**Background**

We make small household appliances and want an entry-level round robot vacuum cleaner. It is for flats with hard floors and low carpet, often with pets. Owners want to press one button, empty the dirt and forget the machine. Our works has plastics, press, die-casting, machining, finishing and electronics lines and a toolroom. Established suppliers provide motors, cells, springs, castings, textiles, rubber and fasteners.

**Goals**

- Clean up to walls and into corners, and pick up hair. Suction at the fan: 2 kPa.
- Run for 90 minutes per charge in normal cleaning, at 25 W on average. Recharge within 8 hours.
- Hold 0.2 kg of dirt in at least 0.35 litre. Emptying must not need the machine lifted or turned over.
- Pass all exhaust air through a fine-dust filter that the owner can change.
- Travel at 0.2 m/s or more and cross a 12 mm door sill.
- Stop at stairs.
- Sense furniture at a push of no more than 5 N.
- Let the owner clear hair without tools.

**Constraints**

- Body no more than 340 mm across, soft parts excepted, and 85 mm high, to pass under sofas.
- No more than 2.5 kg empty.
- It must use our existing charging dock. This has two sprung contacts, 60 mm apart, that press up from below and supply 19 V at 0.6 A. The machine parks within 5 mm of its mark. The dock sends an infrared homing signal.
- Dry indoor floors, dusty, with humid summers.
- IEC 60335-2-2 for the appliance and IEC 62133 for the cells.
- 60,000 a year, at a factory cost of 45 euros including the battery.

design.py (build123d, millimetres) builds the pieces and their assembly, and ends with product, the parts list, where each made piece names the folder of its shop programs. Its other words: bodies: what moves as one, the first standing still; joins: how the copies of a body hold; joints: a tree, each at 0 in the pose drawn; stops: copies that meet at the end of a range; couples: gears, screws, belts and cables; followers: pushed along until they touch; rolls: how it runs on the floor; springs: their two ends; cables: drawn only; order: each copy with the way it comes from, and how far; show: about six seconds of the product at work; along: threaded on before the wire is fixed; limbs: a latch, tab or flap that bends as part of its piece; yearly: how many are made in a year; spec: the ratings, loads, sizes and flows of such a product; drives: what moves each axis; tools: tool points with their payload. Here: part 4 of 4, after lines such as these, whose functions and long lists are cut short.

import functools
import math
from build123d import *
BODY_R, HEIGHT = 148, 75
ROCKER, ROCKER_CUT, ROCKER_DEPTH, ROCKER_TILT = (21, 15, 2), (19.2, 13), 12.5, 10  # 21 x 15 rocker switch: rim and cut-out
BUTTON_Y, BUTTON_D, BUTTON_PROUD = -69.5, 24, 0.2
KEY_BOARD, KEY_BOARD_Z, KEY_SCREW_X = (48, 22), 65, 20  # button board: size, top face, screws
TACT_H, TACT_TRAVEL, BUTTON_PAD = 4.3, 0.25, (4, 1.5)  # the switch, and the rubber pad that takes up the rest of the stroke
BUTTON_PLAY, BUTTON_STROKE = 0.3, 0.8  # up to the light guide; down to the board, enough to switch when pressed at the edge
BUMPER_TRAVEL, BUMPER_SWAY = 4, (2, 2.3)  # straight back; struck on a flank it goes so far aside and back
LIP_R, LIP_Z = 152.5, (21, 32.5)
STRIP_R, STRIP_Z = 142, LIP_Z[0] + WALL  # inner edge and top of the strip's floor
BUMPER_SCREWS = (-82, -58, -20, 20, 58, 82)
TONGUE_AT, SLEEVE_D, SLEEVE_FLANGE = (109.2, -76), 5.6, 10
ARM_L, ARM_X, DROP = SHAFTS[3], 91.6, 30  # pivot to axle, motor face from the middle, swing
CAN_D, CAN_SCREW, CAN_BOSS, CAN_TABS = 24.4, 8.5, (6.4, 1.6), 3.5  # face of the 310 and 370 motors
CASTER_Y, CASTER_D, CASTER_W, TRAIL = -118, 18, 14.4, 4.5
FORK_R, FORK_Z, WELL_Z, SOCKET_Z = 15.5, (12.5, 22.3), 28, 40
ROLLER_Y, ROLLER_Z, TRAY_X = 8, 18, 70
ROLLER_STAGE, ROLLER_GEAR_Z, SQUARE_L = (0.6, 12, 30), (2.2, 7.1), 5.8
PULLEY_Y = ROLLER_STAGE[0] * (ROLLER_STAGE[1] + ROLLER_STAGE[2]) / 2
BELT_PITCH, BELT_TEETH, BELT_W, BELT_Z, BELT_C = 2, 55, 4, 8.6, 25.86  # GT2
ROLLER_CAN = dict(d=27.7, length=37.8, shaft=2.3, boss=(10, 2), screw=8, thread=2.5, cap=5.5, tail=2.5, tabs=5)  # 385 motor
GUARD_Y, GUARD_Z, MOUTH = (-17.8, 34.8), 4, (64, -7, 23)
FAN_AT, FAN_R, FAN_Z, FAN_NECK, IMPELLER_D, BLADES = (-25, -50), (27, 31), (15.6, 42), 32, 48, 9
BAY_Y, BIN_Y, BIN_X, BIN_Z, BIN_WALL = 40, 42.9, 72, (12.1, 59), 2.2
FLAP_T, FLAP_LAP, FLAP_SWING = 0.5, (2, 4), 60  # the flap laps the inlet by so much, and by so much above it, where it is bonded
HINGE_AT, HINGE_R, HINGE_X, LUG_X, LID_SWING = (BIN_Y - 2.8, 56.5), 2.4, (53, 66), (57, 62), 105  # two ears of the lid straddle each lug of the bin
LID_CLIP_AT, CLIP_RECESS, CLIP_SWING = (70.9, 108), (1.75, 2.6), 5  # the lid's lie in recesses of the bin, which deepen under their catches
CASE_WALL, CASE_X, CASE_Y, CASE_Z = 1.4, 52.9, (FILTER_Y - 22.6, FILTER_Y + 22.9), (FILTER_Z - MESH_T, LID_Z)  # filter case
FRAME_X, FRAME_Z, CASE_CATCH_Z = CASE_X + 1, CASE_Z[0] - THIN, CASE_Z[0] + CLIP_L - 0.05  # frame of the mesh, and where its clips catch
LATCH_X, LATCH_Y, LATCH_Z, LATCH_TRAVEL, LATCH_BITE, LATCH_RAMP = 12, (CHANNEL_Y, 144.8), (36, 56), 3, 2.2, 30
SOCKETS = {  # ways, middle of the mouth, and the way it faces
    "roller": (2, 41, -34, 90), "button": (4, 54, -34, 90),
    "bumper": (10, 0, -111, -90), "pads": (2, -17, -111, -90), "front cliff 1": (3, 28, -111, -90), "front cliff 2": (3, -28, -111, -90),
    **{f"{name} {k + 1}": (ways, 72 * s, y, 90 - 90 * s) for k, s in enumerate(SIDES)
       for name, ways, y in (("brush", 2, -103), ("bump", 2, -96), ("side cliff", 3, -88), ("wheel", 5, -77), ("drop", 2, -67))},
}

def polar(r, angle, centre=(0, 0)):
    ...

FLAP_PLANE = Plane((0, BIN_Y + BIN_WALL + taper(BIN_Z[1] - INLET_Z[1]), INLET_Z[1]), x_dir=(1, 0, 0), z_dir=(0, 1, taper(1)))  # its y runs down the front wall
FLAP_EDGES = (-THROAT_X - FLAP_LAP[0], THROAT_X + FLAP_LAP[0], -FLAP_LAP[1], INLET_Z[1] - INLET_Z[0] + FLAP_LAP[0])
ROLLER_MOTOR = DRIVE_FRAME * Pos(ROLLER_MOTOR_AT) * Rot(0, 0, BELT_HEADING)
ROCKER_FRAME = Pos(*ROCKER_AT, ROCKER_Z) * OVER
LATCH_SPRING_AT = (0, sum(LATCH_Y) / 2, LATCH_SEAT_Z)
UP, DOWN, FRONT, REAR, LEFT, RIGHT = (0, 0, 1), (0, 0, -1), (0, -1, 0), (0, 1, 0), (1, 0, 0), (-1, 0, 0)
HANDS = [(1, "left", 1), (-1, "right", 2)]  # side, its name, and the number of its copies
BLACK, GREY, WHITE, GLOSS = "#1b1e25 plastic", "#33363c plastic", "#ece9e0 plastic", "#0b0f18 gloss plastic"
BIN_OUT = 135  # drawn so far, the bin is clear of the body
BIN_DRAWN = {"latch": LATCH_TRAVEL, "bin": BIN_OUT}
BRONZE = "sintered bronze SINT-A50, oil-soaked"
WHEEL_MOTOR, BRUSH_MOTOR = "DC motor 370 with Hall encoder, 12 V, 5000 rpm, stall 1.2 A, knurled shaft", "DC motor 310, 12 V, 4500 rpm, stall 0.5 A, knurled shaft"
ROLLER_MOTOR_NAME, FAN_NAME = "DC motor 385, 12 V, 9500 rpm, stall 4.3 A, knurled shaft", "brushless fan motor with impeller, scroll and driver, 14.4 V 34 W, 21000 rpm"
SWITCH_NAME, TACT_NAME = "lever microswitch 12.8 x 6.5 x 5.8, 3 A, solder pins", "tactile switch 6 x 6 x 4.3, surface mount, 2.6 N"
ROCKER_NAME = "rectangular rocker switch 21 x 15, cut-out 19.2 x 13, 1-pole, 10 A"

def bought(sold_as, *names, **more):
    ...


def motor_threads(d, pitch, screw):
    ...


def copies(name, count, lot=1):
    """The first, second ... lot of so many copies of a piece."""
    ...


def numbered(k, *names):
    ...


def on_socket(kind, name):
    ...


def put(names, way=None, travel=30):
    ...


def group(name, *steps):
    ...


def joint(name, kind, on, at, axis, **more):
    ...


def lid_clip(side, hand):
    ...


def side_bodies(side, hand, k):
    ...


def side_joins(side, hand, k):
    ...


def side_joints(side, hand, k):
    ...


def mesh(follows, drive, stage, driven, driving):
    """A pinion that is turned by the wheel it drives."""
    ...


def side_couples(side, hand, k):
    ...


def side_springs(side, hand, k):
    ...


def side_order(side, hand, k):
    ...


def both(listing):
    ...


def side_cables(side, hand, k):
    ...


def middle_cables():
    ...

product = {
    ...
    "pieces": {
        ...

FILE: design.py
        **bought("centre-grooved pin ISO 8742 2 x 12", "Hinge pin", material="free-cutting steel 11SMnPb30", finish="zinc steel"),
        **bought("ISO2338 3x16", "Pulley pin", "Idler pin"),
        **bought("FOOT 4x1.5", "Button pad"),
        **bought("BEARING 683", "Bearing inner ring", "Bearing outer ring"),
        **bought("sintered bronze bush 3 x 6 x 4", "Inner bush", material=BRONZE, finish="bronze"),
        **bought("sintered bronze bush 5 x 9 x 5", "Outer bush", material=BRONZE, finish="bronze"),
        **bought("sintered bronze bush 8 x 12 x 8", "Roller bush", material=BRONZE, finish="bronze"),
        **bought("timing belt, round-tooth 2 mm, 4 wide, 110 long, 55 teeth", "Belt", material="rubber CR", finish="black rubber", flexible=True),
        **bought(WHEEL_MOTOR, "Wheel motor", material="steel", finish="zinc steel", grams=47, threads=motor_threads(2, 0.4, CAN_SCREW)),
        **bought(WHEEL_MOTOR, "Wheel rotor", material="steel", finish="steel", grams=3),
        **bought(WHEEL_MOTOR, "Encoder", material="FR4", finish="green", grams=2),
        **bought(BRUSH_MOTOR, "Brush motor", material="steel", finish="zinc steel", grams=22, threads=motor_threads(2, 0.4, CAN_SCREW)),
        **bought(BRUSH_MOTOR, "Brush rotor", material="steel", finish="steel"),
        **bought(ROLLER_MOTOR_NAME, "Roller motor", material="steel", finish="zinc steel", grams=75, threads=motor_threads(2.5, 0.45, ROLLER_CAN["screw"])),
        **bought(ROLLER_MOTOR_NAME, "Roller rotor", material="steel", finish="steel"),
        **bought(FAN_NAME, "Fan", material="PBT-GF30", finish=BLACK, grams=90),
        **bought(FAN_NAME, "Impeller", material="PBT-GF30", finish=WHITE, grams=10),
        **bought("lithium-ion pack 4S1P 18650, 14.4 V 2.6 Ah, with protection board and thermistor", "Battery", material="lithium-ion cells", finish="#2a62c9 plastic", grams=195),
        **bought(SWITCH_NAME, "Microswitch", material="PBT", finish=BLACK, grams=0.5),
        **bought(SWITCH_NAME, "Switch lever", material="stainless steel", finish="steel", grams=0.1),
        **bought(TACT_NAME, "Tactile switch", material="PA6", finish="steel", grams=0.2),
        **bought(TACT_NAME, "Tactile plunger", material="PA6", finish=BLACK, grams=0.02),
        **bought(ROCKER_NAME, "Rocker switch", material="PA6", finish=BLACK, grams=2.8),
        **bought(ROCKER_NAME, "Rocker", material="PA6", finish="#c0281e plastic", grams=0.9),
        **bought("tuft of nylon bristles, 0.2 x 67, fused at the root", "Bristle tuft", material="PA6", finish=BLACK, flexible=True),
        **bought("nylon strip brush on a T-backing, 127 long", "Bristle strip", material="PA6", finish=WHITE, flexible=True),
        **bought("pleated HEPA filter element 102 x 42 x 10", "Pleated filter", material="paper", finish="white paper", grams=8),
        **bought("nylon filter mesh 102 x 42", "Filter mesh", material="PA6", finish=WHITE, grams=0.5),
        **bought("JST XH socket B5B-XH-A, 3 A", "Battery socket", material="PA6", finish=WHITE),
        **bought("JST XH plug XHP-5, 3 A", "Battery plug", material="PA6", finish=WHITE),
        **bought("JST XH socket S4B-XH-A-1, 3 A", "Power socket", material="PA6", finish=WHITE),
        **bought("JST XH plug XHP-4, 3 A", "Power plug", material="PA6", finish=WHITE),
        **{f"Socket {n} way": {"bought": f"JST PH socket S{n}B-PH-K, 2 A", "material": "PA6", "finish": WHITE} for n in (2, 3, 4, 5, 10)},
        **{f"Plug {n} way": {"bought": f"JST PH plug PHR-{n}, 2 A", "material": "PA6", "finish": WHITE} for n in (2, 3, 4, 5, 10)},
    },
    "bodies": {
        "body": ["Chassis-1"],
        **side_bodies(*HANDS[0]),
        **side_bodies(*HANDS[1]),
        "caster": numbered(1, "Caster fork", "Caster stem", "Caster ring", "Caster pin"),
        "caster wheel": ["Caster wheel-1"],
        "roller": [*numbered(1, "Roller gear", "Roller core", "Idler pin", "Bearing inner ring"), *copies("Roller blade", 2), *copies("Bristle strip", 2), *copies("Roller end", 2)],
        "pulley": ["Large pulley-1"],
        "roller rotor": numbered(1, "Roller rotor", "Motor pulley"),
        "fan": ["Impeller-1"],
        "bumper": [*numbered(1, "Bumper", "Bumper window", "Bumper strip", "Sensor board"), *copies("Bumper screw", len(BUMPER_SCREWS))],
        "button": ["Button-1", "Button pad-1"],
        "tactile plunger": ["Tactile plunger-1"],
        "rocker": ["Rocker-1"],
        "bin": [*numbered(1, "Bin", "Bin fascia", "Latch spring", "Inlet gasket", "Outlet gasket", "Inlet flap"), *copies("Hinge pin", 2)],
        "lid": [*numbered(1, "Bin lid", "Lid seal", "Filter case", "Pleated filter", "Mesh frame", "Filter mesh"), "Outlet gasket-2"],
        "latch": ["Bin latch-1"],
    },
    "joins": [
        *both(side_joins),
        ["Top panel-1", "Top cover-1", "glue"], ["Button pad-1", "Button-1", "glue"], ["Tactile switch-1", "Button board-1", "solder"], ["Rocker switch-1", "Chassis-1", "snap"],
        ["Caster stem-1", "Caster fork-1", "press"], ["Caster pin-1", "Caster fork-1", "press"],
        ["Roller bush-1", "Roller gear case-1", "press"], ["Pulley pin-1", "Roller gear case-1", "press"], ["Motor pulley-1", "Roller rotor-1", "press"],
        *([end, "Roller core-1", "press"] for end in copies("Roller end", 2)),
        ["Idler pin-1", "Roller end-2", "press"], ["Bearing inner ring-1", "Idler pin-1", "press"], ["Bearing outer ring-1", "Bearing cap-1", "press"],
        ["Roller guard-1", "Chassis-1", "snap"], ["Guard lip-1", "Roller guard-1", "glue"],
        *([ring, "Fan-1", "glue"] for ring in copies("Fan ring", 2)), ["Battery pad-1", "Battery-1", "glue"],
        # all welds are ultrasonic, and are drawn as they are after welding, without their ridges
        ["Duct hood-1", "Duct floor-1", "weld"], ["Bin fascia-1", "Bin-1", "weld"], ["Filter mesh-1", "Mesh frame-1", "weld"], ["Filter case-1", "Bin lid-1", "weld"],
        ["Inlet gasket-1", "Bin-1", "glue"], ["Outlet gasket-1", "Bin-1", "glue"], ["Outlet gasket-2", "Filter case-1", "glue"], ["Lid seal-1", "Bin lid-1", "glue"],
        ["Inlet flap-1", "Bin-1", "glue"], ["Mesh frame-1", "Filter case-1", "snap"], *([pin, "Bin-1", "press"] for pin in copies("Hinge pin", 2)),
        *([pad_copy, "Chassis-1", "stake"] for pad_copy in copies("Charge pad", 2)),  # its two tabs are folded over
        ["Battery socket-1", "Main board-1", "solder"], *([part, "Main board-1", "solder"] for part in copies("Power socket", 2)), *([on_socket("Socket", name), "Main board-1", "solder"] for name in SOCKETS),
        # a plug is held by its contacts and its friction lock, and pulls out by hand
        ["Battery plug-1", "Battery socket-1", "press"], *([*numbered(k, "Power plug", "Power socket"), "press"] for k in (1, 2)),
        *([on_socket("Plug", name), on_socket("Socket", name), "press"] for name in SOCKETS),
    ],
    "joints": [
        *both(side_joints),
        joint("caster", "hinge", "body", (0, CASTER_Y, WELL_Z), UP),
        joint("caster wheel", "hinge", "caster", (0, CASTER_Y + TRAIL, CASTER_D / 2), LEFT),
        joint("roller", "hinge", "body", (0, ROLLER_Y, ROLLER_Z), LEFT),
        joint("pulley", "hinge", "body", (TRAY_X + BELT_Z, ROLLER_Y, ROLLER_Z + PULLEY_Y), LEFT),
        joint("roller rotor", "hinge", "body", ROLLER_MOTOR.position, LEFT),
        joint("fan", "hinge", "body", (*FAN_AT, FAN_Z[0]), UP),
        joint("bumper", "slide", "body", (0, TONGUE_AT[1], STRIP_Z), REAR, range=[0, BUMPER_TRAVEL]),  # struck on one side, it also sways and yaws
        joint("button", "slide", "body", (0, BUTTON_Y, HEIGHT), DOWN, range=[-BUTTON_PLAY, BUTTON_STROKE]),
        joint("tactile plunger", "slide", "body", (0, BUTTON_Y, KEY_BOARD_Z + TACT_H), DOWN, range=[0, TACT_TRAVEL]),
        joint("rocker", "hinge", "body", (ROCKER_FRAME * Pos(0, 0, ROCKER[2] / 2)).position, FRONT, range=[0, 2 * ROCKER_TILT], holds_by=["Rocker-1", "Rocker switch-1"]),
        joint("bin", "slide", "body", (0, BIN_Y, BIN_Z[0]), REAR, range=[0, BIN_OUT], comes_out=True, after={"latch": LATCH_TRAVEL}),
        joint("latch", "slide", "bin", (*LATCH_SPRING_AT[:2], LATCH_Z[0]), DOWN, range=[0, LATCH_TRAVEL]),
        joint("lid", "hinge", "bin", (0, *HINGE_AT), LEFT, range=[0, LID_SWING], holds_by=["Bin lid-1", "Bin-1"],
              after={**BIN_DRAWN, "left clip": CLIP_SWING, "right clip": CLIP_SWING}),
    ],
    "limbs": [
        *(lid_clip(side, hand) for side, hand, _ in HANDS),
        {"name": "flap", "of": "Inlet flap-1", "box": [[FLAP_EDGES[0] - 1, BIN_Y, BIN_Z[0]], [FLAP_EDGES[1] + 1, CASE_Y[0], FRAME_Z - 0.5]],
         "at": [0, FLAP_PLANE.origin.Y + FLAP_T / 2, FRAME_Z - 0.5], "axis": LEFT, "range": [0, FLAP_SWING]},
    ],
    "stops": [
        *({"joint": f"{hand} arm", "at": at, "between": [f"{hand.title()} gear arm-1", f"{hand.title()} wheel case-1"]} for _, hand, _ in HANDS for at in (0, DROP)),
        *({"joint": "bumper", "at": at, "between": ["Bumper strip-1", "Bumper sleeve-1"]} for at in (0, BUMPER_TRAVEL)),
        {"joint": "button", "at": -BUTTON_PLAY, "between": ["Button-1", "Light guide-1"]},
        {"joint": "button", "at": BUTTON_STROKE, "between": ["Button-1", "Button board-1"]},
        *({"joint": "latch", "at": at, "between": ["Bin latch-1", "Bin fascia-1"]} for at in (0, LATCH_TRAVEL)),
        {"joint": "lid", "at": LID_SWING, "between": ["Bin lid-1", "Bin-1"]},
    ],
    "couples": [
        *both(side_couples),
        mesh("pulley", "roller", ROLLER_STAGE, "Large pulley-1", "Roller gear-1"),
        {"follows": "roller rotor", "drive": "pulley", "between": ["Motor pulley-1", "Large pulley-1"], "belt": "Belt-1"},
    ],
    "followers": [
        *({"joint": f"{hand} bumper arm", "between": [f"Bumper arm-{k}", "Bumper-1"], "toward": -1} for _, hand, k in HANDS),
        *({"joint": f"{hand} bump switch", "between": [f"Switch lever-{k + 2}", f"Bumper arm-{k}"], "toward": -1} for _, hand, k in HANDS),
        *({"joint": f"{hand} drop switch", "between": [f"Switch lever-{k}", f"{hand.title()} gear arm-1"], "toward": -1} for _, hand, k in HANDS),
        {"joint": "tactile plunger", "between": ["Tactile plunger-1", "Button pad-1"], "toward": -1},
    ],
    "springs": [*both(side_springs), {"copy": "Latch spring-1", "from": ["bin", LATCH_SPRING_AT], "to": ["latch", (*LATCH_SPRING_AT[:2], LATCH_Z[0])]}],
    "rolls": {"along": FRONT, "wheels": [["left wheel", "Tyre-1"], ["right wheel", "Tyre-2"], ["caster wheel", "Caster wheel-1"]]},
    # The controller ramps the wheels to full speed in 0.4 s; that keeps the caster on the floor with a full bin.
    "drives": [
        *({"joint": f"{hand} wheel", "by": numbered(k, "Wheel motor", "Wheel rotor"), "rated": 0.1, "peak": 0.5, "speed": 480} for _, hand, k in HANDS),
        *({"joint": f"{hand} brush", "by": numbered(k, "Brush motor", "Brush rotor"), "rated": 0.02, "peak": 0.1, "speed": 1080} for _, hand, k in HANDS),
        {"joint": "roller", "by": ["Roller motor-1", "Roller rotor-1"], "rated": 0.04, "peak": 0.12, "speed": 7800},
        {"joint": "fan", "by": ["Fan-1", "Impeller-1"], "rated": 0.011, "peak": 0.023, "speed": 126000},
    ],
    "tools": [{"on": "Bin-1", "at": [0, 90, 20], "payload_kg": 0.2}],
    # Rails: VBAT, 14.4 V from the pack through a 5 A fuse, 3.9 A at full load (the battery plug: two 3 A contacts and wires a pole, and the thermistor).
    # VSYS, the same behind the rocker switch, which so cuts all drives (the power plug: two 3 A contacts and wires each way). +3V3, 0.5 A from VSYS by an AP63203.
    # VDOCK, 19 V 0.6 A from the pads ("pads") to a CN3704, which charges VBAT with 0.51 A to 16.8 V by itself, with a flat pack or the rocker off as well.
    # The 12 V motors run on pulses of VSYS. Wheel motors: a DRV8870 each, which also brakes; its limit of 0.6 A, 0.5 N m at the wheel, spares the gears.
    # Their Hall encoders go to the STM32 ("wheel 1", "wheel 2"). Brush motors: an AO3400A each with shunt and flywheel diode; the STM32 stops them
    # when one stalls (0.5 A), and a 0.2 A resettable fuse backs it ("brush 1", "brush 2").
    # Roller motor: an AO3400A with shunt and flywheel diode, held to 2 A by the STM32 and backed by a resettable fuse ("roller").
    # Fan: its own driver on VSYS, 2.4 A at full speed, with speed input and output; the STM32 slows it in normal cleaning (the second power plug). Wheel drop and bumper switches: inputs, on COM and NO ("drop", "bump").
    # Cliff sensors and bumper eyes: emitters on a pulsed 3.3 V, receivers on the steady one, analogue inputs ("front cliff", "side cliff", "bumper"). Button and lamps: "button".
    # Each soldered end has a bead of hot-melt for relief, and each brushed motor 100 nF across its tags; neither is drawn
    "cables": [*both(side_cables), *middle_cables()],
    "order": [
        put("Chassis-1"), put(copies("Charge pad", 2), DOWN, 10), put(["Rocker switch-1", "Rocker-1"], DOWN, 25),
        put(copies("Cliff lens", 8), UP, 60), put(copies("Cliff board", 4), UP, 50), put(copies("Cliff screw", 4), UP, 50),
        group("caster", put("Caster fork-1"), put("Caster stem-1", DOWN, 40), put("Caster wheel-1", DOWN, 20), put("Caster pin-1", LEFT, 30), put("Caster washer-1", UP, 20),
              put("Caster ring-1", UP, 5)),
        put("@caster", DOWN, 45),
        group("bearing cap", put("Bearing cap-1"), put(["Bearing outer ring-1", "Bearing inner ring-1"], LEFT, 8)),
        group("idler end", put("Roller end-2"), put("Idler pin-1", RIGHT, 20)),
        group("roller", put("Roller core-1"), put(copies("Roller blade", 2) + copies("Bristle strip", 2), LEFT, 130), put("Roller end-1", LEFT, 15), put("@idler end", RIGHT, 15),
              put("@bearing cap", RIGHT, 10)),
        group("roller drive", put("Roller gear case-1"), put(["Roller bush-1", "Pulley pin-1"], LEFT, 25), put(["Roller motor-1", "Roller rotor-1"], RIGHT, 20),
              put(copies("Roller motor screw", 2), LEFT, 20), put("Roller gear-1", LEFT), put("Large pulley-1", LEFT, 20), put("Belt-1", LEFT, 15), put("Motor pulley-1", LEFT, 15),
              put("Roller side cover-1", LEFT, 15), put(copies("Side cover screw", 3), LEFT, 15)),
        group("roller unit", put("Roller tray-1"), put("@roller", DOWN, 40), put("@roller drive", LEFT, 50), put(copies("Gear case screw", 2), LEFT, 25)),
        put("@roller unit", UP, 70), put(copies("Tray screw", 4), UP, 70),
        group("fan", put(["Fan-1", "Impeller-1"]), put("Fan ring-1", DOWN, 10), put("Fan ring-2", UP, 10)),
        group("duct", put("Duct floor-1"), put("Duct hood-1", UP, 10)),
        put("@fan", UP, 60), put("@duct", UP), put(copies("Duct screw", 3), UP),
        *both(side_order),
        group("main board", put("Main board-1"), put([*copies("Power socket", 2), *(on_socket("Socket", name) for name in SOCKETS)], UP, 10), put("Battery socket-1", DOWN, 10)),
        put("@main board", UP, 20), put(copies("Board screw", 4), UP, 20),
        group("bumper", put("Bumper strip-1"), put("Bumper window-1", UP, 15), put("Sensor board-1", UP, 20), put("Bumper-1", UP, 40), put(copies("Bumper screw", 6), DOWN, 35)),
        put("@bumper", FRONT, 150), put(copies("Bumper sleeve", 2), UP, 50), put(copies("Sleeve screw", 2), UP, 55),
        *(put(on_socket("Plug", name), (*(round(v) for v in polar(1, facing)), 0), 6) for name, (*_, facing) in SOCKETS.items()), put(copies("Power plug", 2), REAR, 6),
        group("mesh", put("Mesh frame-1"), put("Filter mesh-1", UP, 10)),
        group("filter case", put("Filter case-1"), put("Outlet gasket-2", FRONT, 10)),
        group("lid", put("Bin lid-1"), put("Lid seal-1", DOWN, 20), put("@filter case", DOWN, 20), put("Pleated filter-1", DOWN, 20), put("@mesh", DOWN, 20)),
        group("tub", put("Bin-1"), {"put": ["Inlet flap-1"], "path": [[0, 5, 0], [0, 0, 45]]}, put(["Inlet gasket-1", "Outlet gasket-1"], FRONT, 10)),
        group("bin", put("Bin fascia-1"), put("Bin latch-1", FRONT, 40), put("Latch spring-1", FRONT, 40), put("@tub", FRONT, 40),
              put("@lid", UP), put("Hinge pin-1", LEFT, 20), put("Hinge pin-2", RIGHT, 20)),
        put("@bin", REAR, BIN_OUT),
        group("button board", put("Button board-1"), put(["Tactile switch-1", "Tactile plunger-1"], UP, 10)),
        group("button", put("Button-1"), put("Button pad-1", DOWN, 10)),
        group("top", put("Top cover-1"), put("Light guide-1", DOWN, 55), put("@button", DOWN, 55), put("@button board", DOWN, 50), put(copies("Button board screw", 2), DOWN, 50)),
        put("@top", UP, 55), put(copies("Cover screw", 8), DOWN, 35), put("Top panel-1", UP, 10),
        group("battery", put("Battery-1"), put("Battery pad-1", UP, 5)),
        put("Battery plug-1", DOWN, 55), put("@battery", DOWN, 55), put("Battery door-1", DOWN, 15), put(copies("Door screw", 2), DOWN, 25),
        group("guard", put("Roller guard-1"), put("Guard lip-1", (0, 1, -1), 10)),
        put("@guard", DOWN, 25),
        *(step for _, hand, k in HANDS for step in (
            group(f"{hand} brush", put(f"Brush hub-{k}"), put(copies("Bristle tuft", 2, k), DOWN, 10)), put(f"@{hand} brush", DOWN, 15), put(f"Hub screw-{k}", DOWN, 15))),
    ],
    "show": [
        {"move": {"rocker": 2 * ROCKER_TILT}, "seconds": 0.2},
        {"move": {"button": BUTTON_STROKE}, "seconds": 0.3},
        {"move": {"button": 0}, "light": True, "seconds": 0.3},
        {"move": {"roll": 450, "left brush": 1800, "right brush": 1800, "roller": 5400, "fan": 9000}, "seconds": 3, "steady": True},
        {"move": {"roll": 454, "bumper": BUMPER_TRAVEL, "left brush": 1980, "right brush": 1980, "roller": 5940, "fan": 9900}, "seconds": 0.4},
        {"move": {"roll": 250, "bumper": 0, "caster": 180, "left brush": 3060, "right brush": 3060, "roller": 9180, "fan": 15300}, "seconds": 2},
    ],
    "spec": {
        "grams": 2200,
        "size": [2 * LIP_R, BODY_R + LIP_R, HEIGHT],
        "volts": 14.4, "watts": 25, "run_hours": 1.5,  # in normal cleaning, from the pack's 37 Wh; about 56 W with fan and roller at full load
        "flows": [{"of": "air", "bar": 0.02, "in": [0, MOUTH[2] - 1, GUARD_Z + 1], "out": [FAN_AT[0] - FAN_R[0] + 1, FAN_AT[1] + 23.5, FAN_Z[1] - 8], "open": {"flap": FLAP_SWING}}],
    },
}
